Subject: 5.5 kW servo motor on our 180 mm flange

Hello,

We make drives and motors for machine-tool builders, and need an AC servo motor for feed axes and transfer units: 5.5 kW, 35 Nm at 1,500 rpm, 87.6 Nm peak and 3,000 rpm at most, without a holding brake. We expect to sell 6,000 a year. Other lengths will follow on the same flange, and a new length must not need new housing tools.

It must fit existing machines: flange 180 mm square, pilot 114.3 h6 x 3.2, four 13.5 mm holes on a 200 mm circle. The shaft end is 42 h6 x 110 with its tip 113 mm before the mounting face, a 12 x 8 key and an M16 end thread. Motors stand side by side, so the sides and underside may not pass the flange's square. Behind the face there is 290 mm. Keep it under 35 kg and give it lifting points.

Our amplifier gives three-phase 200 V, 42 A continuous and 110 A for 3 s. It expects 131,072 counts a turn, sent serially on a 5 V supply, and the rotor's position at start. Customers keep their cables, so the receptacles are MS3102A32-17P and MS3102A20-29P. Rotor inertia should stay below 0.011 kg m2.

Belts pull with 1,764 N at 45 mm from the shaft's tip, and axial load reaches 588 N either way. Under both, at rated speed, the main bearings should last 10,000 hours. Coolant is everywhere: IP67 with plugs fitted, shaft passage included, in air up to 40 °C.

Factory cost should be below 600 dollars. We run a general motor works with presses, moulding, winding, machining and electronics lines, and regular suppliers of castings, forgings, weldments, extrusions, sintered parts, rubber and standard components.

Regards,
Product management, motors

The designer's answer:

**What the brief fixes**

The flange, shaft end, receptacles and amplifier are given. The load cases are 35 Nm continuous, 87.6 Nm peak, 3,000 rpm, 1,764 N acting 68 mm before the mounting face, and 588 N along the shaft. The 180 mm square limits the diameter, so torque has to come from length.

**Design decisions**

1. **Torque inside a 180 mm square.** I choose an inner rotor with surface magnets.
   - An outer rotor has a larger gap radius, 69 mm, and needs only 63 mm of length. But its ring of magnets and steel, 12 thick at 75 mean radius, weighs 2.7 kg and has 2.7 × 0.075² = 0.015 kg m², over the limit. It also puts the hot winding inside.
   - The inner rotor is 95 mm across the magnets and 132 long. Its gap shear is 35 / (2π × 0.0475² × 0.132) = 18.7 kPa, reasonable for a closed motor without a fan.

2. **End turns that fit in 290 mm.** Twelve teeth carry one coil each, against eight poles. The coils reach about 14 mm beyond the core. A distributed winding would need about 35 mm at each end and bring the motor to roughly 296 mm behind the face.
   - Each coil has 38 turns of 1.5 mm wire, and four in parallel make a phase: 42 / 4 = 10.5 A, or 5.9 A/mm².
   - At 120 °C a coil has about 0.17 ohm, so copper heat is 12 × 10.5² × 0.17 = 225 W.

3. **Smooth turning.** Eight poles and twelve slots cog 24 times a turn, every 15°. Two magnet rows offset by 7.5° oppose each other's ripple. Straight magnets do this without skewed grinding. One keyway serves both rows, because the second row's sheets are turned over.

4. **Magnets that stay on at 3,000 rpm.** A 61 g magnet at 45 mm radius pulls with 0.061 × 0.045 × 314² = 271 N, only 0.13 MPa on its glue. A 0.3 mm glass band holds it if the glue fails: eight loose magnets pull it with 8 × 271 / (2π) = 345 N, or 17 MPa, and cured glass tape bears several hundred. The magnetic gap is 1 mm, with 0.7 mm of running clearance over the band.

5. **One housing section for every length.** The frame is an aluminium extrusion, sawn to 178 mm.
   - A die-cast frame drawn along its axis with 1° of draft would thicken each fin by 2 × 3.1 mm over this length, and the finest gap is only 3.8 mm. It would also need a die for every motor length.
   - The extrusion leaves the end castings common to the range, which serves the cost aim.
   - An underside level with the flange's square would pass it by the paint's 0.04 mm, and by more where the section comes out high. Its height is held to ±1 mm, and the frame is bored from its top, so all of that can fall below. With 0.1 mm for boring and fit, this makes 1 + 0.04 + 0.1 = 1.14 mm. The lower rails and the strip between them therefore lie 1.5 mm inside the square. The rear plate's lower edge lies 0.7 mm inside, which leaves its casting 0.66 mm after paint.

6. **Holding the core in aluminium.** The core is 160.25 mm in a 160 mm bore. The frame gains 160 × 11.4e-6 = 0.0018 mm/K on it, so the 0.25 mm fit lasts to about 157 °C. A turned land stops the core axially. A key would cost slots in both parts and do nothing for heat flow.

7. **Belt load.** The bearings' centres are 170 mm apart.
   - The front one takes 1,764 × 259.5 / 170 = 2,693 N. A 42 mm shaft end calls for at least a 45 mm bore; I take a 6209.
   - With rotor weight, 588 N of thrust and 260 N from the rear spring, its equivalent load is about 3.06 kN. Life is (33 / 3.06)³ million turns, about 13,900 h at 1,500 rpm.
   - The front bearing is located both ways. The rear 6207 slides against a wave spring, since frame and shaft differ by about 0.16 mm over an 80 K rise. An O-ring in its seat resists creep.
   - At the circlip groove, the shaft's bending stress is 1,764 × 80 / 7,536 = 19 MPa. Four times that, for the notch, is 76 MPa; C45 endures about 200 MPa.

8. **Water at a turning shaft.** Bearing shields and labyrinths do not hold back standing water. A 45 × 62 × 7 lip seal sits in the bearing cover with its sprung lip outward. At 3,000 rpm the land runs at 7.1 m/s beside a hot motor, so the seal is FKM and the land is hardened and ground. The cover stands 1 mm behind the shaft's shoulder, so hubs clear it.

9. **Counts finer than the motor's own play.** The optical disc has 2,048 lines, interpolated 64 times, giving 131,072 counts. At 20 mm radius the lines are 0.061 mm apart.
   - A disc fixed to the motor shaft would follow its play and heat growth across a 0.5 mm sensor gap.
   - The encoder therefore has its own spindle in two preloaded 686 bearings, driven through an Oldham coupling.
   - Three pole tracks give the starting position. Slots allow ±5° of turning, which is ±20° electrical, for phasing.

10. **Twenty-four coil ends and three leads.** Four copper hoops stand on edge in a moulded tray. Each phase hoop is fed at its middle, so each half carries 21 A in 0.6 × 6 mm, or 5.8 A/mm². Forks stand clear of the tray for welding. Loose jumpers would need sleeving and tying by hand.

11. **Cables that leave dry and earthed.** Phase leads rise through a frame window and a silicone grommet into the connector box.
    - With rubber between the parts, earth would hang on the screws alone, so the box has bare feet and bosses. These carry earth and set the gasket gap at 0.8 mm.
    - The earth lead has its own M6 screw on the frame's bare seat.
    - The encoder harness has a loop, so the cover comes off before the plug does.

**Making**

- Brackets, bearing cover, connector box, encoder cover and encoder housing: die-cast A380, then machined at fits and joints. Draft and cored pockets follow from this.
- Frame: 6063-T6 extrusion, bored, milled, tapped and painted.
- Core sheets: 0.5 mm M400-50A, stamped. The 97 mm slug from the stator's bore is large enough for the 92 mm rotor sheet, which saves steel.
- Shaft: C45, turned, milled, land induction-hardened, seats ground.
- Hoops and balancing rings: stamped. Insulators, tray and dust ring: injection-moulded.
- Box and power gaskets, grommet and label: die-cut.
- Encoder boards: assembled FR4.
- Bought: magnets, bearings, seals, disc, emitter, coupling, receptacles, springs, eyebolts and screws. Wire, banding tape and epoxy are bought and worked here.

**Assembly and service**

1. Wind the insulated core and weld the coil ends in their forks.
2. Heat the frame to 150 °C and lower it over the stator, with 0.24 mm of play.
3. Fit grommet, earth lug, box and power receptacle. Weld the leads through the open rear end, then pot.
4. Build, band and balance the rotor, and fit it to the front bracket, bearing and sealed cover.
5. Guide the rotor in between centres. Add the rear bracket, then the coupling.
6. Hold the rotor with direct current, fit the encoder at its index and trim it against the back-EMF. Plug in the harness and close the cover.

The shaft seal is changed from the front, with the motor off the machine. The encoder comes out from behind, but must be phased again.

**Check against the brief**

- 35 Nm at 1,500 rpm, in 40 °C air: to be tested for temperature.
- 42 A continuous: to be tested. At 0.88 Nm/A, 35 Nm and the seal's drag take about 40 A, and iron loss comes on top.
- 87.6 Nm at 110 A: to be tested. The hot estimate is 88 Nm, almost no margin. If it falls short, the core must grow longer.
- 3,000 rpm on 200 V: to be tested. Estimated back-EMF is 160 V hot and 175 V cold, to which the winding's drop under load must be added.
- Holding brake: none, as asked.
- Inertia: met, about 0.009 kg m² of the 0.011 allowed: core and shaft 0.0062, magnets 0.0021, rings and band 0.0005.
- Flange, shaft end and receptacles: met as specified, with pilot 114.3 h6 × 3.2, 13.5 mm holes on 200 mm, and shaft 42 h6 × 110 with its tip at 113 mm.
- Sides: not shown. The rear plate is 0.2 mm inside the square, which leaves 0.16 mm after paint for casting and fit. It must be made narrower, or milled at its edges.
- Underside: met. The bare frame is 1.5 mm inside the square, of which paint and tolerances take 1.14 mm at most. The rear plate is 0.7 mm inside.
- Length behind the face: met, 260 of 290 mm.
- Mass: met, about 30 kg by estimate, below 35 kg. Two M8 eyebolts, rated 140 kg each, lift it.
- Shaft loads and bearing life: met, about 13,900 h at the front for 10,000 h asked. The rear is more lightly loaded.
- IP67: to be tested. Every joint and the shaft have a seal.
- 131,072 counts and starting position: met by layout, 2,048 × 64 and three pole tracks. Accuracy is to be tested.
- Serial data on 5 V: not shown. The circuit must be designed to the amplifier's protocol, which we have to ask for.
- New lengths without housing tools: met. The extrusion is sawn longer or shorter.
- 600 dollars at 6,000 a year: not costed. The parts and tools must be priced before release. The shared castings, sawn frame and nested sheets serve it.

Accepted trade-offs: the seal costs about 0.2 Nm of drag. Its seat floor is only 0.75 mm from the circlip. The bearing seats are plain aluminium. The potted winding cannot be repaired.

Still open: no temperature sensor is brought out, so the amplifier's overload trip must be matched to the winding.

design.py (build123d, millimetres) builds the pieces and their assembly, and ends with product, the parts list, where each made piece names the folder of its shop programs. Its other words: bodies: what moves as one, the first standing still; joins: how the copies of a body hold; joints: a tree, each at 0 in the pose drawn; cables: drawn only; order: each copy with the way it comes from, and how far; show: about six seconds of the product at work; stands: false if it is held, hung or bolted down; mounted: what a wall, door or bench holds; in_place: wound, tied or threaded where it sits; yearly: how many are made in a year; spec: the ratings, loads, sizes and flows of such a product; drives: what moves each axis; tools: tool points with their payload. Part 1 of 2:

FILE: design.py
"""AC servo motor, 5.5 kW, 35 Nm at 1500 rpm, 180 mm flange, with a 17-bit optical encoder."""

import functools
import math

from build123d import *


# Stations along the shaft count from the mounting face to the rear; angles are as seen from the rear.

# Mounting face: the standard 180 flange with a 114.3 h6 pilot, for four M12 bolts
flange, flange_t, flange_corner = 180, 18, 25
bolt_circle, bolt_hole = 200, 13.5
diagonals = (4, 45)  # count, and angle of the first
pilot_d, pilot_h = 114.3, 3.2
relief_inner, relief_outer, relief_depth = 125, 159, 1
axis_height = flange / 2

# Castings and fits
stock, face_stock = 0.5, 0.8  # on bores and spigots; on parting faces
draft, core_draft = 2, 3
lead_in = 0.5
m3_hole, m4_hole = 3.4, 4.5  # ISO 273, medium
spigot_h, spigot_play = 5, 0.04
cord, groove_w, groove_depth = 1.5, 2, 1.2  # O-rings, squeezed by a fifth
gasket_t, gasket_gap = 1, 0.8  # squeezed by a fifth; at the connector box, metal stops set the gap
rib_count, rib_t = 8, 3.6  # inside both brackets

# Frame, one extruded section
frame_len, frame_bore, barrel_d = 178, 160, 168
raw_bore, land_d = 155, 157  # as extruded, and the turned land on which the stator stops
frame_w, frame_h, side_h = 178, 180, 107
under_gap = 1.5  # taken off the height below, so that paint and a high section stay inside the flange's square
strip_w, rail_inner, rail_outer, rail_corner = 58, 33, 56, 5
fin_levels, fin_t, fin_tip = (0, 6, 13, 20.5, 28, 36, 44, 52), 2.2, 0.8
short_fins, short_fin_h = 2, 1.8  # beside a tie screw
ripple_pitch, ripple_depth = 1.5, 0.35
ripples_on_rail, ripples_on_wall, ripples_on_barrel, ripples_on_side = 11, 13, 7, 14
frame_end = flange_t + frame_len
tie_circle, tie_angle, tie_hole, tie_sink_d, tie_sink = 185, 30, 11, 17.5, 10.5  # M10, beside each mounting hole
pinwheel = (4, tie_angle)
tie_thread = 23
eye_x, eye_thread = 47, 15
eyebolts = ((eye_x, 112, -21), (-eye_x, 100, 78))  # across, station, turn of the ring
label_w, label_len, label_t, label_corner, label_at = 26, 35, 0.25, 2, 76

# Bearings: bore, outside, width
front_bearing, front_bearing_at = (45, 85, 19), 12  # 6209, located both ways
rear_bearing, rear_bearing_at = (35, 72, 17), 183  # 6207, slides against the wave spring
balls = 9
front_journal, rear_journal = front_bearing[0] + 0.015, rear_bearing[0] + 0.015  # m5
front_seat_end = front_bearing_at + front_bearing[2]
rear_seat_end = rear_bearing_at + rear_bearing[2]
seat_play = 0.02  # H7; against creep the front outer ring is clamped, and the rear one is gripped by an O-ring
creep_ring_at = rear_bearing_at + rear_bearing[2] / 2
wave_gap, wave_t, wave_press = 3, 0.8, 0.2  # 4.2 high when free, so 260 N; drawn nearly as it sits
clip_t, clip_groove_d, clip_groove_w = 1.75, 42.5, 1.85  # DIN 471 for a 45 shaft

# Front bracket
web_t, lip_d, lip_t, front_hub_d = 5, 78, 3, 94
first_rib, front_rib_top, screw_boss_d = 15, 21, 10
rim_wall, seat_ring_d, tie_boss_d = 3.6, 164, 22.5  # the rim is cored from the rear
bolt_boss_d, bolt_boss_in = 22.5, 1.5  # for M12 bolts at 45 Nm; set in from the corner

# Bearing cover, with the H8 seat for the shaft seal
cover_d, cover_seat_d, cover_seat_at = 107.6, 110, 7
cover_front = -2  # 1 behind the shaft's shoulder, so that a hub of any size clears it
cover_circle, cover_hole, cover_sink_d, cover_sink, cover_thread = 95, 5.5, 10, 5, 9.5  # M5
cover_back = cover_seat_at - 0.2  # clear of the bracket, so that the screws always clamp the outer ring
cover_step_d, cover_step_at = 76, -0.5
seal_d, seal_floor_at, seal_floor_t, shaft_hole = 62, 7.5, 2, 47
pocket_inner, pocket_outer, pocket_depth, pocket_rib, pocket_angle, pocket_corner = 42, 50.5, 5.5, 6, 34.5, 1.5
ejector_d, ejector_h = 5, 0.3

# Shaft seal, DIN 3760 AS 45 x 62 x 7: it stands on the seat's floor, with its open side and sprung lip toward the water and oil
seal_w, seal_wall, seal_grip = 7, 1.3, 0.25  # its rubber jacket is larger than the seat by the grip
seal_lip_d, seal_dust_d, seal_heel_d, seal_spring_d = 44.2, 44.6, 47, 50.5  # both lips are drawn into the shaft's land, on which they press
seal_nose, seal_edge, seal_neck, seal_dust_t = 1, 2, 1, 0.4  # the sprung lip's nose and edge lie so far behind the open side
seal_at = seal_floor_at - seal_w

# Shaft: a 42 h6 end with a DIN 6885 key and an M16 centre
shaft_out, shaft_d, shaft_usable, seal_land_d = 113, 42, 110, 44.9  # the land is 45 h11 for the seal, hardened and ground; the bearing slides over it
key_w, key_h, key_len, key_depth = 12, 8, 90, 5
key_back, key_nose = 4, 1  # a hub is centred on the shaft before it meets the key's chamfered end
keyway_w, keyway_len = key_w - 0.03, key_back + key_len  # P9, open at the shaft's end
end_thread_d, end_thread, end_hole = 16, 32, 40
collar_d, core_seat_d, rear_shoulder_d = 54, 48, 42
stub_root_d, stub_root_len, stub_d, shaft_end = 18, 9.5, 8, 217.5
flat_depth, flat_len, centre_d = 0.5, 6, 3

# Stator: a needle-wound coil on each tooth; four coils a phase in parallel, in star; 0.88 Nm/A, and 160 V at 3000 rpm
sheet_t, sheets, stack_at = 0.5, 264, 39
stack = sheet_t * sheets
stack_end = stack_at + stack
teeth, turns = 12, 38
tooth_pitch = 360 / teeth
stator_turn = tooth_pitch / 2  # a slot lies on top, under the window for the leads
shrink_fit = 0.25  # the frame, which gains 0.0018 a kelvin on the core, grips it to 157 C, and holds over 400 Nm at 100 C
stator_d, stator_bore = frame_bore + shrink_fit, 97
tooth_w, tooth_neck, tooth_root, shoe_at, slot_mouth = 14, 51, 69.3, 48.9, 3.5
liner_t, liner_over = 0.25, 2.5  # the overhang is the creepage from copper to core
insulator_t, insulator_d, guard_h, outer_guard_w = 1.5, 147, 14, 11
saddle_r = 2  # the wire is wound over this radius, which begins where the liner ends
saddle_h = liner_over + saddle_r
coil_gap, wire_d = 3, 1.5
potting_from, potting_to = stack_at - 15.5, stack_end + 19.5

# Bus rings: hoops of copper strip on edge in one tray, with forks that stand clear of it for welding; all is potted
bus_count, bus_t, bus_h, bus_angle = 4, 0.6, 6, 352  # each is open, so that it springs to its groove, and fed at its middle: a half carries 21 A
tray_d, tray_bore, tray_groove, tray_floor, tray_depth, tray_skirt = 159.8, 142.4, 0.8, 1.2, 3, liner_over
tray_wall = ((tray_d - tray_bore) / 2 - bus_count * tray_groove) / (bus_count + 1)
bus_radii = [tray_d / 2 - tray_wall - tray_groove / 2 - k * (tray_wall + tray_groove) for k in reversed(range(bus_count))]  # U, W, V, star point
tray_at = stack_end + tray_skirt
bus_at = tray_at + tray_floor
fork_top, fork_prong, fork_turn = 188.5, 1.5, 3  # a coil's two forks stand so many degrees to each side of its tooth
coil_joint_at, coil_slot, lead_joint_at, lead_slot = 186, 1.6, 184.5, 3.2

# Rotor: 8 poles of crowned magnets in two rows, 7.5 degrees apart against cogging
poles, rows, skew = 8, 2, 7.5
row_len = stack / rows
rotor_d, core_af, nib_d, core_bore = 95, 85, 92, core_seat_d - 0.06
magnet_w, magnet_edge, magnet_play = 32, 1.6, 0.2  # width and crown cancel the cogging that the offset rows leave
index_w, index_h, index_depth, index_len = 6, 6, 3.5, 130  # the key that sets the rows
index_seat_w, index_play = index_w - 0.02, 0.2  # P9; room over the key
balance_t, ring_bore, band_t, band_over = 4, core_seat_d - 0.09, 0.3, 2
trim_circle, trim_holes, trim_d, trim_len = 66, 12, 5, 5  # tapped holes for balancing screws, each worth 20 g mm

# Rear bracket
plate_t, plate_proud = 5, 0.8
dish_h, dish_d, dish_t, rear_hub_d, rear_hole = 12, 148, 4.5, 82, 22
post_circle, post_d, post_thread = 75, 8, 7  # three posts carry the encoder, M3
post_angles = (20, 160, 270)  # uneven, so that it fits one way only

# Connector box and its MIL-DTL-5015 receptacle, shell 32
power_at, box_w, box_top_w, box_h, box_nose, box_corner = 174, 57, 56, 26.5, 48, 3
box_wall, well_d, box_floor, room_end = 3, 49, 4.2, -14
box_screws = [(x, y) for x in (-18.5, 18.5) for y in (-8, 8)]  # M4
box_seat_at, box_seat_depth = power_at - box_nose - 0.5, 0.3  # milled on the frame and left bare, for the box and the earth lug
foot_w, foot_len, stop_d = 8, 26, 6.5  # bare stops inside both gaskets: two feet under the box, four bosses on it
gasket_corner = 11  # of the box gasket's window, so that its band passes inside the two cored pockets in the box's rear corners
window_w, window_from, window_to, window_corner = 29, 176, 189, 4  # for the phase leads
lead_d, grommet_t, grommet_over, grommet_hole = 3.9, 3, 0.4, 3.8
lead_bend = 3 * lead_d
washer, earth_washer = (4.3, 8, 0.5), (6.4, 11, 0.7)  # DIN 6798 A, pressed flat
earth_x, earth_at, earth_d, m4_thread, power_thread = 17, 143.5, 6, 8, 7.5
power_shell = dict(side=56.5, pitch=44.45, hole=4.4, thread=50.8, high=22.2, t=3.2, back=6, pin=5.7, cup=7.5, cup_len=7)
pin_at = 7.8
power_pins = [(-pin_at, -pin_at), (-pin_at, pin_at), (pin_at, pin_at), (pin_at, -pin_at)]  # A, B, C for U, V, W, and D for earth
phase_leads = [(0, 0, power_pins[0]), (pin_at, 2, power_pins[1]), (-pin_at, 1, power_pins[2])]  # across at the fork, bus ring, pin
power_cap = dict(bore=49.7, wall=1.6, high=26.5, edge=6.5, pip=2)
box_seat = axis_height + frame_h / 2 - box_seat_depth
box_base = box_seat + gasket_gap
power_base = box_base + box_h + gasket_gap

# Encoder cover and its MIL-DTL-5015 receptacle, shell 20
hood_at, hood_end, hood_bore, hood_wall, hood_edge = frame_end + dish_h, 260, 88, 3, 7
hood_circle, hood_ear_d, hood_flange_d, hood_flange_t, hood_thread = 108, 12, 100, 4, 9.5
hood_ribs, hood_rib_pitch, hood_rib_h, hood_rib_w = 29, 10, 2.5, 3.2  # cooling ribs all round, but for the tower
signal_at, tower_w, tower_top, tower_bore, tower_thread = 231, 39, 62, 33, 7
signal_shell = dict(side=38.1, pitch=29.4, hole=3.2, thread=31.75, high=19, t=3.2, back=6, pin=1.6, cup=2.4, cup_len=5)
signal_pins = dict(zip("ABCDEFGHJKLMNPRST", [(-r * math.sin(math.pi * k / n), -r * math.cos(math.pi * k / n)) for r, n in ((9.5, 12), (4.4, 5)) for k in range(1, 2 * n, 2)]))
signal_cap = dict(bore=31, wall=1.5, high=22, edge=5, pip=1.5)
signal_base = axis_height + tower_top + gasket_gap

# Encoder: 2048 lines, interpolated 64 times; an index, and three pole tracks for starting
coupling_at, coupling_d, coupling_len, coupling_hub = 211, 16, 18, 7  # both screws lie clear of the cover's spigot
encoder_at = 240  # the housing's rear face
housing_d, housing_t, housing_rim, housing_hub_d, housing_hub_h = 68, 4, 3, 20, 10
ear_t, ear_w, ear_swing, land_h = 4, 9, 5, 1  # slots let the housing turn so many degrees each way, 20 electrical
post_top = encoder_at - land_h - ear_t
encoder_bearing = (6, 13, 5)  # 686, back to back
spacer_d, spacer_len = 7.8, 1.5  # between the inner rings; a wave washer pushes the outer rings apart with 10 N
preload_d, preload_w, preload_t, preload_waves = 12.8, 1.1, 0.18, 3  # 2 high when free; drawn nearly as it sits
encoder_seats = [encoder_at - housing_hub_h + k * (encoder_bearing[2] + spacer_len) for k in (1, 0)]
encoder_lip_at, encoder_lip_d, encoder_lip_t = encoder_seats[0] + encoder_bearing[2], 11.4, 1
glue_gap = 0.02
hub_bore, spindle_d = encoder_bearing[1] + glue_gap, encoder_bearing[0] - glue_gap
spindle_from, disc_hub_d, disc_hub_t = coupling_at + coupling_len - coupling_hub, 18, 1.5
disc_at, disc_d, disc_bore, disc_t, track_r = 244.5, 46, 8, 1, 20
centring_play = 0.1  # room on the pilot in which the disc's pattern is centred to 0.002 before its glue is cured
dust_wall, board_circle, board_boss_d, arm_w = 1.5, 56, 6, 12
board_at, board_d, board_t, board_hole = 248, 64.6, 1.6, 2.7
# The emitter's lens makes a parallel beam, which blurs the 0.061 lines by 0.015 at most on their way to the detector's own mask
emitter_d, emitter_len, emitter_rim_d, emitter_rim_t, emitter_boss_d, emitter_at = 4.7, 5, 5.4, 0.5, 7.5, 251.5
leg_d, leg_pitch, leg_rise, leg_reach, leg_foot = 0.45, 2.54, 1.5, 4.8, 3.6
detector_w, detector_to, detector_t, detector_hole, sensor_h, light_gap = 29, -13.5, 1, 2.4, 1.5, 0.5
detector_at = disc_at - light_gap - sensor_h - detector_t
detector_screws, standoff_d = [(-11, -24), (11, -24)], 6  # outside the disc, on two milled stand-offs
link_y, link_pitch, link_w, link_len, link_base, link_pin = -27.6, 1.27, 3.2, 6.8, 1.5, 0.4  # the connector between the boards
link_pins = [(link_pitch * k, link_y + link_pitch * row) for k in range(-2, 3) for row in (-0.5, 0.5)]
socket_y, socket_size, plug_size, plug_pitch, plug_grip = 17, (10.5, 5, 4.3), (7.5, 6, 3), 1.25, 0.05
loop_r, loop_y, loop_at = 8, 2, 255.3  # slack in the harness, so that the cover comes off before the plug does


def polar(r, angle):
    return r * math.cos(math.radians(angle)), r * math.sin(math.radians(angle))


def slope(depth, angle=draft):
    return depth * math.tan(math.radians(angle))


def outline(points, plane=Plane.XZ):
    """A closed outline through (u, v), or (u, v, radius) for a rounded corner."""
    with BuildSketch(plane) as sketch:
        Polygon(*[p[:2] for p in points], align=None)
        for u, v, radius in (p for p in points if len(p) == 3):
            fillet(sketch.vertices().sort_by_distance((u, v, 0))[0], radius)
    return sketch.sketch


def room(contour, to_r=0):
    """The section between a turned contour of (radius, z) and another radius."""
    return outline([(to_r, contour[0][1]), *contour, (to_r, contour[-1][1])])


def taper(d, z_from, z_to, angle=core_draft):
    """A cast pin or boss, d across at z_from and narrowing toward z_to."""
    with BuildPart() as part:
        revolve(room([(d / 2, z_from), (d / 2 - slope(abs(z_to - z_from), angle), z_to)]), Axis.Z)
    return part.part


def tapped(d, pitch, depth):
    """A blind tapped hole, down from z = 0, with the drill's run-out and point."""
    core, drilled = (d - pitch) / 2, depth + 2.5 * pitch
    with BuildPart() as part:
        revolve(outline([(0, 0), (d / 2, 0), (d / 2, -depth), (core, -depth), (core, -drilled), (0, -drilled - slope(core, 20))]), Axis.Z)
    return part.part


def rib(r_from, r_to, z_root, z_top):
    """A drafted radial rib along x."""
    top = rib_t / 2 - slope(abs(z_top - z_root))
    with BuildPart() as part:
        extrude(outline([(-rib_t / 2, z_root), (rib_t / 2, z_root), (top, z_top), (-top, z_top)], Plane.YZ.offset(r_from)), r_to - r_from, dir=(1, 0, 0))
    return part.part


def spigot(bore, root, way):
    """The contour of a spigot with its O-ring groove, from its root to its tip."""
    r, near, far = (bore - spigot_play) / 2, (spigot_h - groove_w) / 2, (spigot_h + groove_w) / 2
    floor = bore / 2 - groove_depth
    steps = [(r, 0), (r, near), (floor, near), (floor, far), (r, far), (r, spigot_h - lead_in), (r - lead_in, spigot_h)]
    return [(radius, root + way * z) for radius, z in steps]


# Front bracket; its origin is on the mounting face
front_seat, rear_seat = ((bearing[1] + seat_play) / 2 for bearing in (front_bearing, rear_bearing))
flange_cut = [(pilot_d / 2 - 0.3, -pilot_h), (pilot_d / 2, 0.3 - pilot_h), (pilot_d / 2, 0)]
front_bores = [(cover_seat_d / 2 + 0.3, -pilot_h), (cover_seat_d / 2, 0.3 - pilot_h), (cover_seat_d / 2, cover_seat_at),
               (front_seat + lead_in, cover_seat_at), (front_seat, cover_seat_at + lead_in),
               (front_seat, front_seat_end), (lip_d / 2, front_seat_end), (lip_d / 2, front_seat_end + lip_t)]


def rim_pocket(back):
    """The cored hollow in one side of the flange, from one tie screw's boss round a bolt's boss to the next."""
    with BuildPart() as part:
        with BuildSketch(mode=Mode.PRIVATE) as pockets:
            RectangleRounded(flange - 2 * rim_wall, flange - 2 * rim_wall, flange_corner - rim_wall)
            Circle(seat_ring_d / 2, mode=Mode.SUBTRACT)
            with PolarLocations(bolt_circle / 2 - bolt_boss_in, *diagonals):
                Circle(bolt_boss_d / 2, mode=Mode.SUBTRACT)
            with PolarLocations(tie_circle / 2, *pinwheel):
                Circle(tie_boss_d / 2, mode=Mode.SUBTRACT)
            with PolarLocations(seat_ring_d / 2 + 5, *diagonals):
                Rectangle(14, web_t, mode=Mode.SUBTRACT)
            fillet([v for v in pockets.vertices() if abs(min(abs(v.X), abs(v.Y)) - flange / 2 + flange_corner) > 0.01], 1.2)
        extrude(pockets.sketch_local.faces().sort_by(Axis.Y)[-1], back - web_t, taper=core_draft)
        mirror(about=Plane.XY.offset(back / 2), mode=Mode.REPLACE)
    return part.part


@functools.cache
def front_bracket_casting():
    web, step, hub_end, rim = relief_depth + web_t, cover_seat_at + web_t, front_seat_end + lip_t, frame_bore / 2
    back, tip, seat, bore = flange_t + stock, flange_t + spigot_h, cover_seat_d / 2, front_bearing[1] / 2
    with BuildPart() as part:
        with BuildSketch(Plane.XY.offset(-face_stock)):
            RectangleRounded(flange, flange, flange_corner)
        extrude(amount=face_stock + back, taper=draft)
        add(taper(frame_bore + 3 * stock, back, tip))
        add(taper(pilot_d + 2 * stock, -face_stock, -pilot_h))
        revolve(outline([(0, tip), (rim - 3.1, tip), (rim - 3.9, web, 2), (seat + web_t + 0.4, web, 2), (seat + web_t, step, 2), (0, step)]), Axis.Z, mode=Mode.SUBTRACT)
        revolve(room([(front_hub_d / 2 + 1, step), (front_hub_d / 2, hub_end)]), Axis.Z)
        with PolarLocations(0, rib_count, first_rib):
            add(rib(bore, rim - 2, web - 1, front_rib_top - 1))
        with PolarLocations(cover_circle / 2, *diagonals):
            add(taper(screw_boss_d + 1, step - 1, front_rib_top))
        revolve(room([(seat - 0.25, -pilot_h), (seat - 0.75, cover_seat_at - stock), (bore - 0.15, cover_seat_at - stock, 0.8), (bore - 0.95, front_seat_end - stock),
                      (lip_d / 2 - 0.3, front_seat_end - stock), (lip_d / 2 - 0.6, hub_end)]), Axis.Z, mode=Mode.SUBTRACT)
        revolve(outline([(relief_inner / 2 - 0.2, -face_stock), (relief_outer / 2 + 0.2, -face_stock),
                         (relief_outer / 2 - 0.25, relief_depth), (relief_inner / 2 + 0.25, relief_depth)]), Axis.Z, mode=Mode.SUBTRACT)
        with PolarLocations(bolt_circle / 2, *diagonals):
            add(taper(bolt_hole - stock, back, -face_stock, 2.5), mode=Mode.SUBTRACT)
        with PolarLocations(tie_circle / 2, *pinwheel):
            add(taper(tie_sink_d - stock, -face_stock, tie_sink - stock), mode=Mode.SUBTRACT)
            add(taper(tie_hole - stock, tie_sink - stock, back), mode=Mode.SUBTRACT)
        with PolarLocations(cover_circle / 2, *diagonals):
            add(taper(3.8, cover_seat_at - stock, cover_seat_at + cover_thread, 2.5), mode=Mode.SUBTRACT)
        with PolarLocations(0, 4):
            add(rim_pocket(back), mode=Mode.SUBTRACT)
    return part.part


def make_front_bracket():
    with BuildPart() as part:
        add(front_bracket_casting())
        revolve(room(flange_cut, flange), Axis.Z, mode=Mode.SUBTRACT)
        revolve(room(spigot(frame_bore, flange_t, 1), flange), Axis.Z, mode=Mode.SUBTRACT)
        revolve(room(front_bores), Axis.Z, mode=Mode.SUBTRACT)
        with PolarLocations(bolt_circle / 2, *diagonals):
            Hole(bolt_hole / 2)
        with Locations(Rot(180, 0, 0)), PolarLocations(tie_circle / 2, 4, -tie_angle):
            CounterBoreHole(tie_hole / 2, tie_sink_d / 2, tie_sink)
        with Locations(Location((0, 0, cover_seat_at), (180, 0, 0))), PolarLocations(cover_circle / 2, *diagonals):
            add(tapped(5, 0.8, cover_thread), mode=Mode.SUBTRACT)
    return part.part


# Bearing cover; its origin is on the mounting face
cover_spigot = [*spigot(front_bearing[1], cover_seat_at, 1)[:0:-1], ((front_bearing[1] - spigot_play) / 2, cover_back)]
seal_seat = [(seal_d / 2 + lead_in, cover_step_at), (seal_d / 2, cover_step_at + 2 * lead_in), (seal_d / 2, seal_floor_at),
             (shaft_hole / 2, seal_floor_at), (shaft_hole / 2, seal_floor_at + seal_floor_t)]


@functools.cache
def bearing_cover_casting():
    parting, tip, floor, r = cover_seat_at + face_stock, front_bearing_at + stock, seal_floor_at + seal_floor_t, front_bearing[1] / 2
    with BuildPart() as part:
        revolve(outline([(cover_d / 2, parting), (cover_d / 2 - slope(parting - cover_front), cover_front, 0.8), (cover_step_d / 2 + 0.3, cover_front), (cover_step_d / 2, cover_step_at),
                         (seal_d / 2 - 0.25, cover_step_at), (seal_d / 2 - 0.75, seal_floor_at - stock), (shaft_hole / 2 - 0.3, seal_floor_at - stock), (shaft_hole / 2 - 0.6, floor),
                         (seal_d / 2 + 3, floor, 1), (seal_d / 2 + 3.5, 3.5, 1), (lip_d / 2 - 0.7, 3.5, 1), (lip_d / 2, tip), (r + 0.3, tip), (r + 0.6, parting)]), Axis.Z)
        with BuildSketch(Plane.XY.offset(cover_front)) as pockets:
            Circle(pocket_outer)
            Circle(pocket_inner, mode=Mode.SUBTRACT)
            with PolarLocations(0, 4):
                Rectangle(cover_d, pocket_rib, mode=Mode.SUBTRACT)
                Polygon((0, 0), polar(cover_d, pocket_angle), polar(cover_d, 90 - pocket_angle), align=None, mode=Mode.SUBTRACT)
            fillet(pockets.vertices(), pocket_corner)
        extrude(amount=pocket_depth, taper=5, mode=Mode.SUBTRACT)
        with Locations(*[polar((pocket_inner + pocket_outer) / 2, a + way * (pocket_angle + 4) / 2) for a in range(0, 360, 90) for way in (1, -1)]):
            add(taper(ejector_d, cover_front + pocket_depth, cover_front + pocket_depth - ejector_h, 10))
        with PolarLocations(cover_circle / 2, *diagonals):
            add(taper(cover_sink_d, cover_front, cover_front + cover_sink, 4.5), mode=Mode.SUBTRACT)
    return part.part


def make_bearing_cover():
    with BuildPart() as part:
        add(bearing_cover_casting())
        revolve(outline([(0, flange_t), (0, front_bearing_at), *cover_spigot, (cover_d, cover_back), (cover_d, flange_t)]), Axis.Z, mode=Mode.SUBTRACT)
        revolve(room(seal_seat), Axis.Z, mode=Mode.SUBTRACT)
        with PolarLocations(cover_circle / 2, *diagonals):
            Hole(cover_hole / 2)
    return part.part


# Frame; its origin is on its front end, and the stator stops on the land that is left in the bore
stator_stop = stack_at - flange_t
frame_bores = [(frame_bore / 2 + lead_in, 0), (frame_bore / 2, 2 * lead_in), (frame_bore / 2, spigot_h + 1), (land_d / 2, spigot_h + 2.5), (land_d / 2, stator_stop),
               (frame_bore / 2, stator_stop), (frame_bore / 2, frame_len - 2 * lead_in), (frame_bore / 2 + lead_in, frame_len)]
box_holes, earth_hole = [(x, power_at + y - flange_t) for x, y in box_screws], (-earth_x, earth_at - flange_t)
eye_holes = [(-x, at - flange_t) for x, at, _ in eyebolts]


@functools.cache
def frame_section():
    levels = sorted({way * level for level in fin_levels for way in (1, -1)})
    r = barrel_d / 2
    with BuildSketch() as corner:
        ripple = [(0, -ripple_depth), (0.4 * ripple_pitch, 0.1), (-0.4 * ripple_pitch, 0.1)]
        places = [Location((rail_outer, frame_h / 2 - rail_corner - ripple_pitch * (k + 1.5)), -90) for k in range(ripples_on_wall)]
        places += [Rot(0, 0, -46 + math.degrees(ripple_pitch / r) * (k - ripples_on_barrel // 2)) * Pos(0, r) for k in range(ripples_on_barrel)]
        places += [Location((frame_w / 2 - ripple_pitch * (k + 1.5), side_h / 2)) for k in range(ripples_on_side)]
        with Locations(*places):
            Polygon(*ripple, align=None)
        mirror(about=Plane.XZ)
        rails = [(frame_h / 2, 0), (under_gap - frame_h / 2, 180)]  # upper and lower
        with Locations(*[Location((rail_inner + ripple_pitch * (k + 1), y), turn) for y, turn in rails for k in range(ripples_on_rail)]):
            Polygon(*ripple, align=None)
        mirror(about=Plane.YZ)
    with BuildSketch() as section:
        with Locations((0, under_gap / 2)):
            RectangleRounded(2 * rail_outer, frame_h - under_gap, rail_corner)
        with GridLocations(strip_w / 2 + rail_inner, 0, 2, 1):
            Rectangle(rail_inner - strip_w / 2, frame_h, mode=Mode.SUBTRACT)
        Rectangle(frame_w, side_h)
        Circle(r)
        for k, (low, high) in enumerate(zip(levels, levels[1:])):
            y, gap = (low + high) / 2, high - low - fin_t
            short = k >= len(levels) - 1 - short_fins
            root = frame_w / 2 - short_fin_h if short else math.sqrt((r + gap / 2) ** 2 - y * y) - gap / 2
            with PolarLocations(0, 2), Locations((root + frame_w / 2, y)):
                RectangleRounded(frame_w, gap, fin_tip if short else gap / 2 - 0.2, mode=Mode.SUBTRACT)
        fillet([v for v in section.vertices() if abs(v.X) > frame_w / 2 - 0.01], fin_tip)
        add(corner.sketch, mode=Mode.SUBTRACT)
        Circle(raw_bore / 2, mode=Mode.SUBTRACT)
    return section.sketch


def make_frame():
    top = Plane((0, frame_h / 2, 0), x_dir=(1, 0, 0), z_dir=(0, 1, 0))
    seat = top.offset(-box_seat_depth)
    with BuildPart() as part:
        extrude(frame_section(), frame_len, dir=(0, 0, 1))
        revolve(room(frame_bores), Axis.Z, mode=Mode.SUBTRACT)
        with Locations(Rot(0, 0, 2 * tie_angle) * Rot(180, 0, 0), Pos(0, 0, frame_len)), PolarLocations(tie_circle / 2, *pinwheel):
            add(tapped(10, 1.5, tie_thread), mode=Mode.SUBTRACT)
        with Locations(top), Locations(*[(x, -z) for x, z in eye_holes]):
            add(tapped(8, 1.25, eye_thread), mode=Mode.SUBTRACT)
        with Locations(seat), Locations((0, flange_t - box_seat_at)):
            Box(strip_w / 2 + rail_inner, frame_len, 1, align=(Align.CENTER, Align.MAX, Align.MIN), mode=Mode.SUBTRACT)
        with Locations(seat), Locations(*[(x, -z) for x, z in box_holes]):
            add(tapped(4, 0.7, m4_thread), mode=Mode.SUBTRACT)
        with BuildSketch(top):
            with Locations((0, flange_t - (window_from + window_to) / 2)):
                RectangleRounded(window_w, window_to - window_from, window_corner)
            with Locations((earth_hole[0], -earth_hole[1])):
                Circle(earth_d / 2)
        extrude(amount=-frame_h / 4, mode=Mode.SUBTRACT)
    return part.part


grommet_holes = [(-x, lead_joint_at - window_from) for x, _, _ in phase_leads]


def make_lead_grommet():
    """Grips the phase leads, and shuts the window while the resin is poured; its origin is on the window's front edge."""
    with BuildPart() as part:
        extrude(pad(window_w + 2 * grommet_over, -grommet_over, window_to - window_from + grommet_over, window_corner + grommet_over, 0), grommet_t)
        with Locations(*grommet_holes):
            Hole(grommet_hole / 2)
    return part.part


def make_label():
    with BuildPart() as part:
        with BuildSketch():
            RectangleRounded(label_w, label_len, label_corner)
        extrude(amount=label_t)
    return part.part


# Rear bracket; its origin is on the face that meets the frame
rear_hub_end, rear_floor, posts_h = rear_bearing_at - frame_end, rear_seat_end + wave_gap - frame_end, post_top - frame_end
rear_bores = [(rear_seat + lead_in, rear_hub_end), (rear_seat, rear_hub_end + lead_in),
              (rear_seat, rear_floor), (rear_hole / 2, rear_floor), (rear_hole / 2, dish_h)]
creep_groove = (rear_bearing[1] / 2 + groove_depth, creep_ring_at - frame_end - groove_w / 2, creep_ring_at - frame_end + groove_w / 2)
posts = [polar(post_circle / 2, angle) for angle in post_angles]
post_bores = [(housing_d / 2 + 0.3, posts_h), (housing_d / 2, posts_h - 0.3), (housing_d / 2, posts_h - 2), (housing_d / 2 - 2, posts_h - 2)]


@functools.cache
def rear_bracket_casting():
    rim, inside, bore, ring = frame_bore / 2, dish_h - dish_t, rear_bearing[1] / 2, hood_bore / 2
    with BuildPart() as part:
        with BuildSketch(Plane.XY.offset(-face_stock)) as plate:
            with Locations((0, (under_gap - plate_proud) / 2)):
                RectangleRounded(2 * (rail_outer + plate_proud), frame_h - under_gap + plate_proud, rail_corner)
            RectangleRounded(frame_w + 2 * plate_proud, side_h + 4 * plate_proud, 2)
            Circle(barrel_d / 2 + 2 * plate_proud)
        extrude(amount=face_stock + plate_t, taper=draft)
        add(taper(frame_bore + 3 * stock, -face_stock, -spigot_h))
        revolve(outline([(0, plate_t), (dish_d / 2 + dish_h - plate_t, plate_t), (dish_d / 2, dish_h, 3), (hood_circle / 2 + 9, dish_h), (hood_circle / 2 + 8.5, dish_h + stock),
                         (ring + 0.7, dish_h + stock), (ring + 0.4, dish_h + spigot_h), (ring - 3.6, dish_h + spigot_h), (ring - 4, dish_h, 1), (0, dish_h)]), Axis.Z)
        revolve(outline([(0, -spigot_h), (rim - 3.7, -spigot_h), (rim - 4.5, inside - 3.5, 2), (rim - 8, inside, 2), (0, inside)]), Axis.Z, mode=Mode.SUBTRACT)
        revolve(room([(rear_hub_d / 2, rear_hub_end), (rear_hub_d / 2 + 1, inside)]), Axis.Z)
        with PolarLocations(0, rib_count):
            add(rib(bore + 2, rim - 3, inside, 2 - spigot_h))
        with PolarLocations(hood_circle / 2, *diagonals):
            add(taper(screw_boss_d, inside, 1.5 - spigot_h))
        with Locations(*posts):
            add(taper(post_d + 2 * slope(posts_h - dish_h, 1.5), dish_h, posts_h + stock, 1.5))
        revolve(room([(bore - 0.15, rear_hub_end), (bore - 0.9, rear_floor - stock), (rear_hole / 2 - 0.3, rear_floor - stock), (rear_hole / 2 - 0.7, dish_h)]), Axis.Z, mode=Mode.SUBTRACT)
    return part.part


def make_rear_bracket():
    with BuildPart() as part:
        add(rear_bracket_casting())
        revolve(room(spigot(frame_bore, 0, -1), flange), Axis.Z, mode=Mode.SUBTRACT)
        revolve(room(rear_bores), Axis.Z, mode=Mode.SUBTRACT)
        revolve(room([(creep_groove[0], z) for z in creep_groove[1:]]), Axis.Z, mode=Mode.SUBTRACT)
        revolve(room(spigot(hood_bore, dish_h, 1), flange), Axis.Z, mode=Mode.SUBTRACT)
        revolve(room(post_bores), Axis.Z, mode=Mode.SUBTRACT)
        split(bisect_by=Plane.XY.offset(posts_h), keep=Keep.BOTTOM)
        with PolarLocations(tie_circle / 2, *pinwheel):
            Hole(tie_hole / 2)
        with Locations((0, 0, dish_h)), PolarLocations(hood_circle / 2, *diagonals):
            add(tapped(4, 0.7, hood_thread), mode=Mode.SUBTRACT)
        with Locations((0, 0, posts_h)), Locations(*posts):
            add(tapped(3, 0.5, post_thread), mode=Mode.SUBTRACT)
    return part.part


# Connector box; its origin is level with its gasket's face, below the receptacle; y points to the rear
gasket_end, slot_end = frame_end - power_at, window_to - power_at + 1
power_holes = [(x * power_shell["pitch"] / 2, y * power_shell["pitch"] / 2) for x in (-1, 1) for y in (-1, 1)]


def pad(width, front, rear, corner, z):
    with BuildSketch(Plane.XY.offset(z)) as sketch:
        with Locations((0, (front + rear) / 2)):
            RectangleRounded(width, rear - front, corner)
    return sketch.sketch


box_lean = (box_nose - box_top_w / 2) / box_h
box_gasket_outline, box_gasket_window = (box_w, -box_nose, gasket_end, box_corner), (box_w - 2 * box_wall - 1, box_wall + 1.5 - box_nose, gasket_end - 4, gasket_corner)
box_land = (box_gasket_window[0] - 1, box_gasket_window[1] + 0.5, box_gasket_window[2] - 0.5, gasket_corner - 0.5)  # left standing inside the gasket, which it locates


@functools.cache
def box_room():
    """The hollow under the sloping front and the slot for the leads, both open below."""
    nose, roof = box_wall * math.hypot(1, box_lean) - box_nose, box_h - box_wall
    with BuildPart() as part:
        loft([pad(box_w - 2 * box_wall, nose - box_lean * stock, room_end, 2, -stock), pad(box_w - 2 * box_wall - 1.8, nose + box_lean * roof, room_end - 0.9, 2, roof)])
        with Locations(*[(x * 1.05, y) for x, y in power_holes if y < 0]):
            add(taper(screw_boss_d + 1.5, box_h, box_h - 12), mode=Mode.SUBTRACT)
        loft([pad(window_w, room_end - 6, slot_end, window_corner, -stock), pad(window_w - 1, room_end - 6, slot_end - 0.5, window_corner, box_floor)])
    return part.part


@functools.cache
def connector_box_casting():
    top = box_h + stock
    with BuildPart() as part:
        loft([pad(box_w, -box_nose - box_lean * stock, box_w / 2, box_corner, -stock), pad(box_top_w, box_lean * stock - box_top_w / 2, box_top_w / 2, box_corner, top)])
        add(taper(well_d + 2 * slope(top - box_floor, 2.2), top, box_floor, 2.2), mode=Mode.SUBTRACT)
        add(box_room(), mode=Mode.SUBTRACT)
        with BuildSketch(Plane.XY.offset(-stock)), GridLocations(window_w + foot_w + 1, 0, 2, 1):
            RectangleRounded(foot_w, foot_len, 2)
        extrude(amount=-gasket_gap, taper=10)
        with Locations(*power_holes):
            add(taper(stop_d + 2 * stock, top, top + gasket_gap, 10))
            add(taper(3.1, top + gasket_gap, top + gasket_gap - 9, 2.5), mode=Mode.SUBTRACT)
        with Locations(*[(x, y) for x, y in power_holes if y > 0]):
            add(taper(7, -stock, box_h - 13), mode=Mode.SUBTRACT)
    return part.part


def make_connector_box():
    with BuildPart() as part:
        add(connector_box_casting())
        split(bisect_by=Plane.XY.offset(-gasket_gap))
        split(bisect_by=Plane.XY.offset(box_h + gasket_gap), keep=Keep.BOTTOM)
        with BuildSketch():
            Rectangle(flange, flange)
            add(pad(*box_land, 0), mode=Mode.SUBTRACT)
        extrude(amount=-gasket_t, mode=Mode.SUBTRACT)
        with BuildSketch(Plane.XY.offset(box_h)):
            Rectangle(flange, flange)
            with Locations(*power_holes):
                Circle(stop_d / 2, mode=Mode.SUBTRACT)
        extrude(amount=gasket_t, mode=Mode.SUBTRACT)
        with Locations((0, 0, box_h + gasket_gap)), Locations(*power_holes):
            add(tapped(4, 0.7, power_thread), mode=Mode.SUBTRACT)
        with Locations((0, 0, box_floor)), Locations(*box_screws):
            Hole(m4_hole / 2, box_floor + gasket_t)
    return part.part


def make_box_gasket():
    with BuildPart() as part:
        extrude(pad(*box_gasket_outline, 0), gasket_t)
        extrude(pad(*box_gasket_window, 0), gasket_t, mode=Mode.SUBTRACT)
    return part.part


def make_power_gasket():
    return make_receptacle_gasket(**{**power_shell, "hole": stop_d + 0.5})


# Encoder cover; its origin is on the face that meets the rear bracket
hood_h, tower_at = hood_end - hood_at, signal_at - hood_at
hood_seat = [(hood_bore / 2 + lead_in, 0), (hood_bore / 2, 2 * lead_in), (hood_bore / 2, spigot_h + 0.5), (hood_bore / 2 - 1, spigot_h + 1.5)]
signal_holes = [(x * signal_shell["pitch"] / 2, z * signal_shell["pitch"] / 2) for x in (-1, 1) for z in (-1, 1)]
tower_pad = Plane((0, tower_top, tower_at), x_dir=(1, 0, 0), z_dir=(0, 1, 0))


def tower_core(outside=3):
    """The passage under the receptacle, which a slide forms."""
    with BuildPart() as part:
        with Locations(tower_pad):
            add(taper(tower_bore + 2 * slope(outside, 2.2), outside, hood_bore / 2 - 8 - tower_top, 2.2))
    return part.part


def hood_rib():
    """A cooling rib that stands out along x, from the cover's flange to its rounded edge."""
    r, end = hood_bore / 2 + hood_wall, hood_h - hood_edge
    with BuildPart() as part:
        for z in (hood_flange_t - 1, end):
            with BuildSketch(Plane.XY.offset(z)), Locations((r + hood_rib_h - slope(z, 1.5), 0)):
                RectangleRounded(hood_rib_h + 2, hood_rib_w - 2 * slope(z, 0.8), 0.8, align=(Align.MAX, Align.CENTER))
        loft()
    return part.part


@functools.cache
def encoder_cover_casting(cored=True):
    r, tower_end = hood_bore / 2 - 0.3, tower_at + tower_w / 2
    with BuildPart() as part:
        revolve(outline([(0, -face_stock), (r + hood_wall + 0.3, -face_stock), (r + hood_wall + 0.3 - slope(hood_h, 1.5), hood_h, hood_edge), (0, hood_h)]), Axis.Z)
        with BuildSketch(Plane.XY.offset(-face_stock)):
            Circle(hood_flange_d / 2)
            with PolarLocations(hood_circle / 2 - 4, *diagonals):
                SlotCenterToCenter(8, hood_ear_d)
        extrude(amount=face_stock + hood_flange_t, taper=core_draft)
        with PolarLocations(0, hood_ribs, 270 - hood_rib_pitch * (hood_ribs - 1) / 2, hood_rib_pitch * hood_ribs):
            add(hood_rib())
        narrow = slope(tower_end + face_stock, 0.8)
        loft([pad(tower_w + 2 * narrow, 0, tower_top + narrow + 0.3, 1, -face_stock), pad(tower_w, 0, tower_top + 0.3, 1, tower_end)])
        revolve(outline([(0, -face_stock), (r, -face_stock), (r - slope(hood_h, 1.5), hood_h - hood_wall, hood_edge - hood_wall), (0, hood_h - hood_wall)]), Axis.Z, mode=Mode.SUBTRACT)
        with GridLocations(tower_w - 14, 0, 2, 1), Locations((0, tower_top - 10.5)):
            add(taper(10, -face_stock, 5.2, 5), mode=Mode.SUBTRACT)
        if cored:
            add(tower_core(), mode=Mode.SUBTRACT)
    return part.part


def make_encoder_cover():
    with BuildPart() as part:
        add(encoder_cover_casting())
        split(bisect_by=Plane.XY)
        split(bisect_by=tower_pad, keep=Keep.BOTTOM)
        revolve(room(hood_seat), Axis.Z, mode=Mode.SUBTRACT)
        with PolarLocations(hood_circle / 2, *diagonals):
            Hole(m4_hole / 2)
        with Locations(tower_pad), Locations(*signal_holes):
            add(tapped(3, 0.5, tower_thread), mode=Mode.SUBTRACT)
    return part.part


# Shaft; its origin is level with the mounting face
def step_up(d, z, way, edge=lead_in):
    """The chamfered start of a diameter d at station z, which runs on along way."""
    return [(d / 2 - edge, z), (d / 2, z + way * edge)]


collar_end = stack_at - balance_t
shaft_front = [*step_up(shaft_d, -shaft_out, 1, 1), (shaft_d / 2, shaft_usable - shaft_out), *step_up(seal_land_d, shaft_usable - shaft_out, 1),
               (seal_land_d / 2, front_bearing_at - clip_groove_w), (clip_groove_d / 2, front_bearing_at - clip_groove_w), (clip_groove_d / 2, front_bearing_at),
               (front_journal / 2, front_bearing_at), (front_journal / 2, front_seat_end), *step_up(collar_d, front_seat_end, 1), (collar_d / 2, collar_end)]
shaft_rear = [*step_up(stub_d, shaft_end, -1), (stub_d / 2, rear_seat_end + stub_root_len), *step_up(stub_root_d, rear_seat_end + stub_root_len, -1), (stub_root_d / 2, rear_seat_end),
              *step_up(rear_journal, rear_seat_end, -1, 1), (rear_journal / 2, rear_bearing_at), *step_up(rear_shoulder_d, rear_bearing_at, -1), (rear_shoulder_d / 2, stack_end + balance_t + 1),
              *step_up(core_seat_d, stack_end + balance_t + 1, -1, 1), (core_seat_d / 2, collar_end)]
end_countersink, index_at = 18, (stack_at + stack_end) / 2


def make_shaft():
    with BuildPart() as part:
        revolve(room(shaft_front + shaft_rear[::-1]), Axis.Z)
        core = (end_thread_d - 2) / 2
        revolve(outline([(0, -shaft_out), (end_countersink / 2, -shaft_out), (end_thread_d / 2, 1.73 - shaft_out), (end_thread_d / 2, end_thread - shaft_out), (core, end_thread - shaft_out),
                         (core, end_hole - shaft_out), (0, end_hole + slope(core, 20) - shaft_out)]), Axis.Z, mode=Mode.SUBTRACT)
        revolve(outline([(0, shaft_end), (centre_d / 2, shaft_end), (0, shaft_end - slope(centre_d / 2, 60))]), Axis.Z, mode=Mode.SUBTRACT)
        with BuildSketch(Plane.ZX.offset(shaft_d / 2 - key_depth)), Locations((-shaft_out, 0)):
            SlotOverall(2 * keyway_len, keyway_w)
        extrude(amount=key_h, mode=Mode.SUBTRACT)
        with BuildSketch(Plane.ZX.offset(core_seat_d / 2 - index_depth)), Locations((index_at, 0)):
            SlotOverall(index_len, index_seat_w)
        extrude(amount=index_h, mode=Mode.SUBTRACT)
        with Locations((0, stub_d / 2 - flat_depth, shaft_end)):
            Box(stub_d, stub_d, flat_len, align=(Align.CENTER, Align.MIN, Align.MAX), mode=Mode.SUBTRACT)
    return part.part


def make_key():
    with BuildPart() as part:
        with BuildSketch(Plane.ZX):
            SlotOverall(2 * key_len, key_w)
        extrude(amount=key_h)
        split(bisect_by=Plane.XY)
        chamfer(part.faces().sort_by(Axis.Z)[0].edges().filter_by(Axis.Y), key_nose)
        chamfer(part.faces().sort_by(Axis.Y)[-1].edges(), lead_in)
    return part.part


def make_round_key(width, height, length):
    with BuildPart() as part:
        with BuildSketch(Plane.ZX):
            SlotOverall(length, width)
        extrude(amount=height)
        chamfer(part.faces().sort_by(Axis.Y)[0].edges(), 0.3)
    return part.part


# Stator; a tooth lies along x
def half_width(u, gap):
    """How far from a tooth's middle its share of the slot ends, u out along the tooth."""
    return slope(u, tooth_pitch / 2) - gap / 2 / math.cos(math.radians(tooth_pitch / 2))


def across_slot(points):
    """Points beside one tooth, then their mirror images beside the next."""
    return points + [polar(math.hypot(u, v), tooth_pitch - math.degrees(math.atan2(v, u))) for u, v in points[::-1] if v < half_width(u, 0.01)]


inside_bore, coil_from, coil_to = stator_bore / 2 - 4, tooth_neck + liner_t / 2, tooth_root - liner_t
slot_points = across_slot([(inside_bore, half_width(inside_bore, slot_mouth)), (shoe_at, half_width(shoe_at, slot_mouth)), (tooth_neck, tooth_w / 2),
                           (tooth_root, tooth_w / 2), (tooth_root, half_width(tooth_root, 0))])


def slotted_ring(d):
    with BuildSketch() as sketch:
        Circle(d / 2)
        Circle(stator_bore / 2, mode=Mode.SUBTRACT)
        with PolarLocations(0, teeth):
            add(outline(slot_points, Plane.XY), mode=Mode.SUBTRACT)
    return sketch.sketch


def make_stator_lamination():
    with BuildPart() as part:
        extrude(slotted_ring(stator_d), sheet_t, dir=(0, 0, 1))
    return part.part


@functools.cache
def make_end_insulator():
    """Each tooth has a hollow, rounded saddle between two guards."""
    inner, outer = tooth_neck - insulator_t / 2 - 0.1, tooth_root + insulator_t / 2 + 0.1
    across = [(-tooth_w / 2, insulator_t), (tooth_w / 2, insulator_t), (tooth_w / 2, saddle_h, saddle_r), (-tooth_w / 2, saddle_h, saddle_r)]
    with BuildPart() as saddle:
        extrude(outline(across, Plane.YZ.offset(inner)), outer - inner, dir=(1, 0, 0))
    with BuildPart() as part:
        extrude(slotted_ring(insulator_d), insulator_t, dir=(0, 0, 1))
        with BuildSketch(Plane.XY.offset(insulator_t)):
            with PolarLocations(inner, teeth):
                RectangleRounded(insulator_t, tooth_w - 0.4, 0.5)
            with PolarLocations(outer, teeth):
                RectangleRounded(insulator_t, outer_guard_w, 0.5)
        extrude(amount=guard_h - insulator_t, taper=0.6)
        with PolarLocations(0, teeth):
            add(saddle.part)
        with BuildSketch(), PolarLocations((inner + outer) / 2, teeth):
            RectangleRounded(outer - inner - 2 * insulator_t, tooth_w - 2 * insulator_t, 1)
        extrude(amount=saddle_h - insulator_t, taper=5, mode=Mode.SUBTRACT)
    return part.part


@functools.cache
def make_slot_liner():
    shoe = half_width(shoe_at, slot_mouth)
    wall = across_slot([(shoe_at, shoe), (tooth_neck, tooth_w / 2), (tooth_root, tooth_w / 2), (tooth_root, half_width(tooth_root, 0))])
    skin = across_slot([(shoe_at + liner_t, shoe), (coil_from, tooth_w / 2 + liner_t), (coil_to, tooth_w / 2 + liner_t), (coil_to, half_width(coil_to, 0))])
    with BuildPart() as part:
        extrude(outline(wall + skin[::-1], Plane.XY), stack / 2 + liner_over, both=True)
    return part.part


@functools.cache
def make_coil():
    """Its turns are drawn as one solid"""
    hole_w, hole_len = tooth_w + 2 * liner_t, stack + 2 * saddle_h
    with BuildPart() as part:
        for u in (coil_from, coil_to):
            build = half_width(u, coil_gap) - hole_w / 2
            with BuildSketch(Plane.YZ.offset(u)):
                RectangleRounded(hole_w + 2 * build, hole_len + 2 * build, build + saddle_r)
        loft()
        with BuildSketch(Plane.YZ):
            RectangleRounded(hole_w, hole_len, saddle_r)
        extrude(amount=frame_bore / 2, mode=Mode.SUBTRACT)
    return part.part


# Both ends of each coil, as (bus ring, angle): the start goes to its phase's ring, the finish to the star ring
coil_ends = [(ring, stator_turn + k * tooth_pitch + way * fork_turn) for k in range(teeth) for ring, way in ((k % 3, 1), (3, -1))]
coil_end_from, bus_start = tooth_root - 3, 270 + (360 - bus_angle) / 2


def forks(ring):
    """The forks of one bus ring, as (angle, width of the slot, station of the wire in it)."""
    for_coils = [(angle, coil_slot, coil_joint_at) for k, angle in coil_ends if k == ring]
    return for_coils + [(math.degrees(math.acos(x / bus_radii[ring])), lead_slot, lead_joint_at) for x, k, _ in phase_leads if k == ring]


@functools.cache
def bus_hoop(ring):
    """Its origin is on the edge that stands in the tray."""
    r, high = bus_radii[ring], fork_top - bus_at
    with BuildPart() as part:
        revolve(room([(r + bus_t / 2, 0), (r + bus_t / 2, bus_h)], r - bus_t / 2).rotate(Axis.Z, bus_start), Axis.Z, bus_angle)
        for angle, slot, station in forks(ring):
            span = math.degrees((slot + 2 * fork_prong) / r)
            revolve(room([(r + bus_t / 2, bus_h), (r + bus_t / 2, high)], r - bus_t / 2).rotate(Axis.Z, angle - span / 2), Axis.Z, span)
            with BuildSketch(Plane.YZ.rotated((0, 0, angle)).offset(r)), Locations((0, high)):
                SlotCenterToCenter(2 * (fork_top - station), slot, rotation=90)
            extrude(amount=bus_t, both=True, mode=Mode.SUBTRACT)
    return part.part


def make_phase_ring_u():
    return bus_hoop(0)


def make_phase_ring_w():
    return bus_hoop(1)


def make_phase_ring_v():
    return bus_hoop(2)


def make_bus_ring():
    """The star point."""
    return bus_hoop(3)

def make_ring_tray():
    """Its origin is under its floor; the skirt stands on the core."""
    r, top, lean = tray_d / 2, tray_floor + tray_depth, slope(tray_floor + tray_depth, 0.5)
    grooves = [(middle + way * tray_groove / 2, z) for middle in bus_radii for way, z in ((-1, top), (-1, tray_floor), (1, tray_floor), (1, top))]
    skirt = [(r, 0), (r - lean, -tray_skirt), (r - 1.3, -tray_skirt), (r - 1.3 - lean, 0)]
    with BuildPart() as part:
        revolve(outline([(tray_bore / 2, 0), (tray_bore / 2 + lean, top), *grooves, (r - lean, top), *skirt]), Axis.Z)
    return part.part


def make_potting():
    """Epoxy round the end turns and the forks, and between the coils; its origin is level with the mounting face."""
    r, tray_end = stator_bore / 2 + 0.3, bus_at + tray_depth
    with BuildPart() as part:
        revolve(outline([(r, stack_at), (land_d / 2, stack_at), (land_d / 2, potting_from), (r, potting_from, 1)]), Axis.Z)
        # It also runs under the tray and into its grooves, which are left open here
        revolve(outline([(r, stack_end), (tray_bore / 2, stack_end), (tray_bore / 2, tray_end), (frame_bore / 2, tray_end), (frame_bore / 2, potting_to), (r, potting_to, 1)]), Axis.Z)
        with Locations((0, 0, index_at)), PolarLocations(r + 0.2, teeth, stator_turn + tooth_pitch / 2):
            Box(tooth_root + 1 - r, coil_gap - 0.1, stack, align=(Align.MIN, Align.CENTER, Align.CENTER))
        with Locations(Location((0, 0, stack_at), (180, 0, stator_turn)), Location((0, 0, stack_end), (0, 0, stator_turn))):
            add(make_end_insulator(), mode=Mode.SUBTRACT)
        with Locations((0, 0, index_at)), PolarLocations(0, teeth, stator_turn):
            add(make_slot_liner(), mode=Mode.SUBTRACT)
            add(make_coil(), mode=Mode.SUBTRACT)
        with Locations((0, 0, bus_at)):
            add([bus_hoop(ring) for ring in range(bus_count)], mode=Mode.SUBTRACT)
        with BuildSketch(Plane.XY.offset(coil_joint_at + 1)):
            for ring, angle in coil_ends:
                with PolarLocations(coil_end_from - 1, 1, angle):
                    Rectangle(bus_radii[ring] + 2 - coil_end_from, wire_d + 0.3, align=(Align.MIN, Align.CENTER))
        extrude(amount=-3.2, mode=Mode.SUBTRACT)
        with Locations(*[Plane((x, bus_radii[ring] - 2, lead_joint_at), z_dir=(0, 1, 0)) for x, ring, _ in phase_leads]):
            Cylinder(lead_d / 2 + 0.1, 12, align=(Align.CENTER, Align.CENTER, Align.MIN), mode=Mode.SUBTRACT)
    return part.solids().sort_by(SortBy.VOLUME)[-1]  # the hollows under the saddles stay empty


# Rotor; its one keyway lies along y, half the skew from a pole, and the second row's sheets are turned over
def make_rotor_lamination():
    with BuildPart() as part:
        with BuildSketch():
            Circle(nib_d / 2)
            with PolarLocations(core_af / 2, poles, skew / 2):
                Rectangle(rotor_d, magnet_w + magnet_play, align=(Align.MIN, Align.CENTER), mode=Mode.SUBTRACT)
            Circle(core_bore / 2, mode=Mode.SUBTRACT)
            Rectangle(index_w + 0.04, core_seat_d / 2 + index_h - index_depth + index_play, align=(Align.CENTER, Align.MIN), mode=Mode.SUBTRACT)
        extrude(amount=sheet_t)
    return part.part


def make_magnet():
    with BuildPart() as part:
        with BuildSketch():
            with BuildLine():
                Polyline((magnet_w / 2, magnet_edge), (magnet_w / 2, 0), (-magnet_w / 2, 0), (-magnet_w / 2, magnet_edge))
                ThreePointArc((-magnet_w / 2, magnet_edge), (0, (rotor_d - core_af) / 2), (magnet_w / 2, magnet_edge))
            make_face()
        extrude(amount=row_len, dir=(0, 0, 1))
    return part.part


balance_bore = [(ring_bore / 2 + 0.3, balance_t), (ring_bore / 2, balance_t - 0.3), (ring_bore / 2, 0)]


def make_balancing_ring():
    with BuildPart() as part:
        revolve(room(balance_bore, rotor_d / 2), Axis.Z)
        with PolarLocations(trim_circle / 2, trim_holes):
            Hole(trim_d / 2)
    return part.part


def tube(bore, d, length):
    with BuildPart() as part:
        with BuildSketch():
            Circle(d / 2)
            Circle(bore / 2, mode=Mode.SUBTRACT)
        extrude(amount=length)
    return part.part


def make_rotor_band():
    return tube(rotor_d, rotor_d + 2 * band_t, stack + 2 * band_over)


# Encoder housing; its origin is on its rear face
lip_z, hub_top, standoff_h = encoder_lip_at - encoder_at, encoder_lip_at + encoder_lip_t - encoder_at, detector_at - encoder_at
hub_seat = [(hub_bore / 2 + 0.3, -housing_hub_h), (hub_bore / 2, 0.3 - housing_hub_h), (hub_bore / 2, lip_z), (encoder_lip_d / 2, lip_z), (encoder_lip_d / 2, hub_top)]
ears_at, dust_bore = -land_h - ear_t, housing_d - 2 * dust_wall
housing_pilot = [((housing_d - spigot_play) / 2, ears_at), ((housing_d - spigot_play) / 2, ears_at - 1)]


def ear_slots(width):
    with BuildSketch() as sketch:
        for angle in post_angles:
            with BuildLine(mode=Mode.PRIVATE) as arc:
                CenterArc((0, 0), post_circle / 2, angle - ear_swing, 2 * ear_swing)
            SlotArc(arc.wire(), width)
    return sketch.sketch


@functools.cache
def encoder_housing_casting():
    r, rim_end = housing_d / 2 + stock, ears_at - 1
    with BuildPart() as part:
        revolve(outline([(0, hub_top), (housing_hub_d / 2 - 1, hub_top), (housing_hub_d / 2 - 0.5, 0, 0.8), (dust_bore / 2 - 0.2, 0), (dust_bore / 2 - 0.1, -land_h), (r, -land_h), (r - 0.25, rim_end),
                         (r - housing_rim, rim_end), (r - housing_rim - 0.3, -housing_t), (housing_hub_d / 2 + 0.5, -housing_t, 1.5), (housing_hub_d / 2, -housing_hub_h), (0, -housing_hub_h)]), Axis.Z)
        with BuildSketch(Plane.XY.offset(-land_h)):
            add(ear_slots(ear_w))
        extrude(amount=-ear_t - stock, taper=draft)
        with Locations(*detector_screws):
            add(taper(standoff_d, 0, standoff_h + stock, 5))
        add(taper(encoder_lip_d - 0.3, -housing_hub_h, hub_top), mode=Mode.SUBTRACT)
    return part.part


def make_encoder_housing():
    with BuildPart() as part:
        add(encoder_housing_casting())
        revolve(room(housing_pilot, post_circle), Axis.Z, mode=Mode.SUBTRACT)
        revolve(room(hub_seat), Axis.Z, mode=Mode.SUBTRACT)
        revolve(room([(housing_hub_d / 2, standoff_h), (housing_hub_d / 2, hub_top)], housing_d), Axis.Z, mode=Mode.SUBTRACT)
        extrude(ear_slots(m3_hole), -housing_hub_h, dir=(0, 0, 1), mode=Mode.SUBTRACT)
        with PolarLocations(board_circle / 2, *diagonals):
            Hole(2.5 / 2)
        with Locations(*detector_screws):
            Hole(2 / 2)
    return part.part


# Encoder shaft; its origin is on the face that carries the disc. Its end is round, so that the coupling clamps it at any angle
spindle_collar_at, spindle_tip = encoder_lip_at - disc_at, spindle_from - disc_at
spindle_front = [*step_up(spindle_d, spindle_tip, 1, 0.3), (spindle_d / 2, spindle_collar_at), (spacer_d / 2, spindle_collar_at),
                 (spacer_d / 2, -disc_hub_t), (disc_hub_d / 2, -disc_hub_t), (disc_hub_d / 2, 0)]
spindle_rear = [*step_up(disc_bore - centring_play, disc_t + 0.5, -1, 0.3), ((disc_bore - centring_play) / 2, 0)]


def make_encoder_shaft():
    with BuildPart() as part:
        revolve(room(spindle_front + spindle_rear[::-1]), Axis.Z)
    return part.part


def make_code_disc():
    return tube(disc_bore, disc_d, disc_t)


def make_dust_ring():
    """Its origin is on the plane that carries the main board."""
    down, r = board_at - encoder_at, housing_d / 2
    lean = slope(down + land_h, 0.7)
    with BuildPart() as part:
        revolve(outline([(dust_bore / 2, board_t), (r, board_t), (r, 0), (r - lean, -down - land_h), (dust_bore / 2 + lean, -down - land_h), (dust_bore / 2, 0)]), Axis.Z)
        with PolarLocations(board_circle / 2, *diagonals):
            add(taper(board_boss_d, 0, -down, 1))
        with BuildSketch():
            Circle(r - 0.5)
            Circle(dust_bore / 2 - dust_wall, mode=Mode.SUBTRACT)
            with PolarLocations(board_circle / 2 + 2, *diagonals):
                Rectangle(4, board_boss_d - 2)
            with Locations((0, 1 - r)):
                RectangleRounded(arm_w, r - track_r + emitter_boss_d / 2, 2, align=(Align.CENTER, Align.MIN))
            with Locations((0, link_y)):
                RectangleRounded(link_len + 1.6, link_w + 1.6, 0.8, mode=Mode.SUBTRACT)
            Circle(r - 0.5, mode=Mode.INTERSECT)
        extrude(amount=-dust_wall)
        with Locations((0, -track_r)):
            add(taper(emitter_boss_d, 0, emitter_at - board_at, 1))
            Hole(emitter_d / 2 + 0.05)
        with PolarLocations(board_circle / 2, *diagonals):
            Hole(board_hole / 2)
    return part.part


def make_main_board():
    with BuildPart() as part:
        with BuildSketch():
            Circle(board_d / 2)
            with Locations((0, -track_r)):
                Circle(emitter_boss_d / 2 + 0.2, mode=Mode.SUBTRACT)
            with PolarLocations(board_circle / 2, *diagonals):
                Circle(board_hole / 2, mode=Mode.SUBTRACT)
        extrude(amount=board_t)
    return part.part


def make_detector_board():
    with BuildPart() as part:
        with BuildSketch():
            add(pad(detector_w, -housing_d, detector_to, 3, 0))
            Circle(dust_bore / 2 - 0.7, mode=Mode.INTERSECT)
        extrude(amount=detector_t)
        with Locations(*detector_screws):
            Hole(detector_hole / 2)
    return part.part


# Bought parts
def make_inner_ring(bore, d, width, balls=0):
    """The balls are drawn as part of it, without their cage"""
    r, edge = bore / 2 + 0.16 * (d - bore), min(1, bore / 30)
    with BuildPart() as part:
        revolve(room([(bore / 2 + edge, 0), (bore / 2, edge), (bore / 2, width - edge), (bore / 2 + edge, width)], r), Axis.Z)
        if balls:
            with Locations((0, 0, width / 2)), PolarLocations((bore + d) / 4, balls):
                Sphere(0.15 * (d - bore), rotation=(0, 0, 90))
    return part.part


def make_outer_ring(bore, d, width, balls=0):
    """With its raceway, and both shields, which lie below its faces."""
    shield, land, edge, sunk = bore / 2 + 0.16 * (d - bore) + 0.2, d / 2 - 0.13 * (d - bore), min(1, bore / 30), min(0.6, width / 16)
    with BuildPart() as part:
        revolve(room([(land, sunk), (land, 0), (d / 2 - edge, 0), (d / 2, edge), (d / 2, width - edge), (d / 2 - edge, width), (land, width), (land, width - sunk)], shield), Axis.Z)
        if balls:
            revolve(room([(land - 1, 2 * sunk), (land - 1, width - 2 * sunk)]), Axis.Z, mode=Mode.SUBTRACT)
            with Locations((0, 0, width / 2)):
                Torus((bore + d) / 4, 0.15 * (d - bore) + 0.03, mode=Mode.SUBTRACT)
    return part.part


def make_circlip():
    with BuildPart() as part:
        with BuildSketch():
            with Locations((0, 1)):
                Circle(clip_groove_d / 2 + 3.7)
            with GridLocations(8, 0, 2, 1), Locations((0, -clip_groove_d / 2 - 3)):
                Circle(3.3)
                Circle(1.25, mode=Mode.SUBTRACT)
            Circle(clip_groove_d / 2, mode=Mode.SUBTRACT)
            Rectangle(2, clip_groove_d, align=(Align.CENTER, Align.MAX), mode=Mode.SUBTRACT)
        extrude(amount=clip_t)
    return part.part
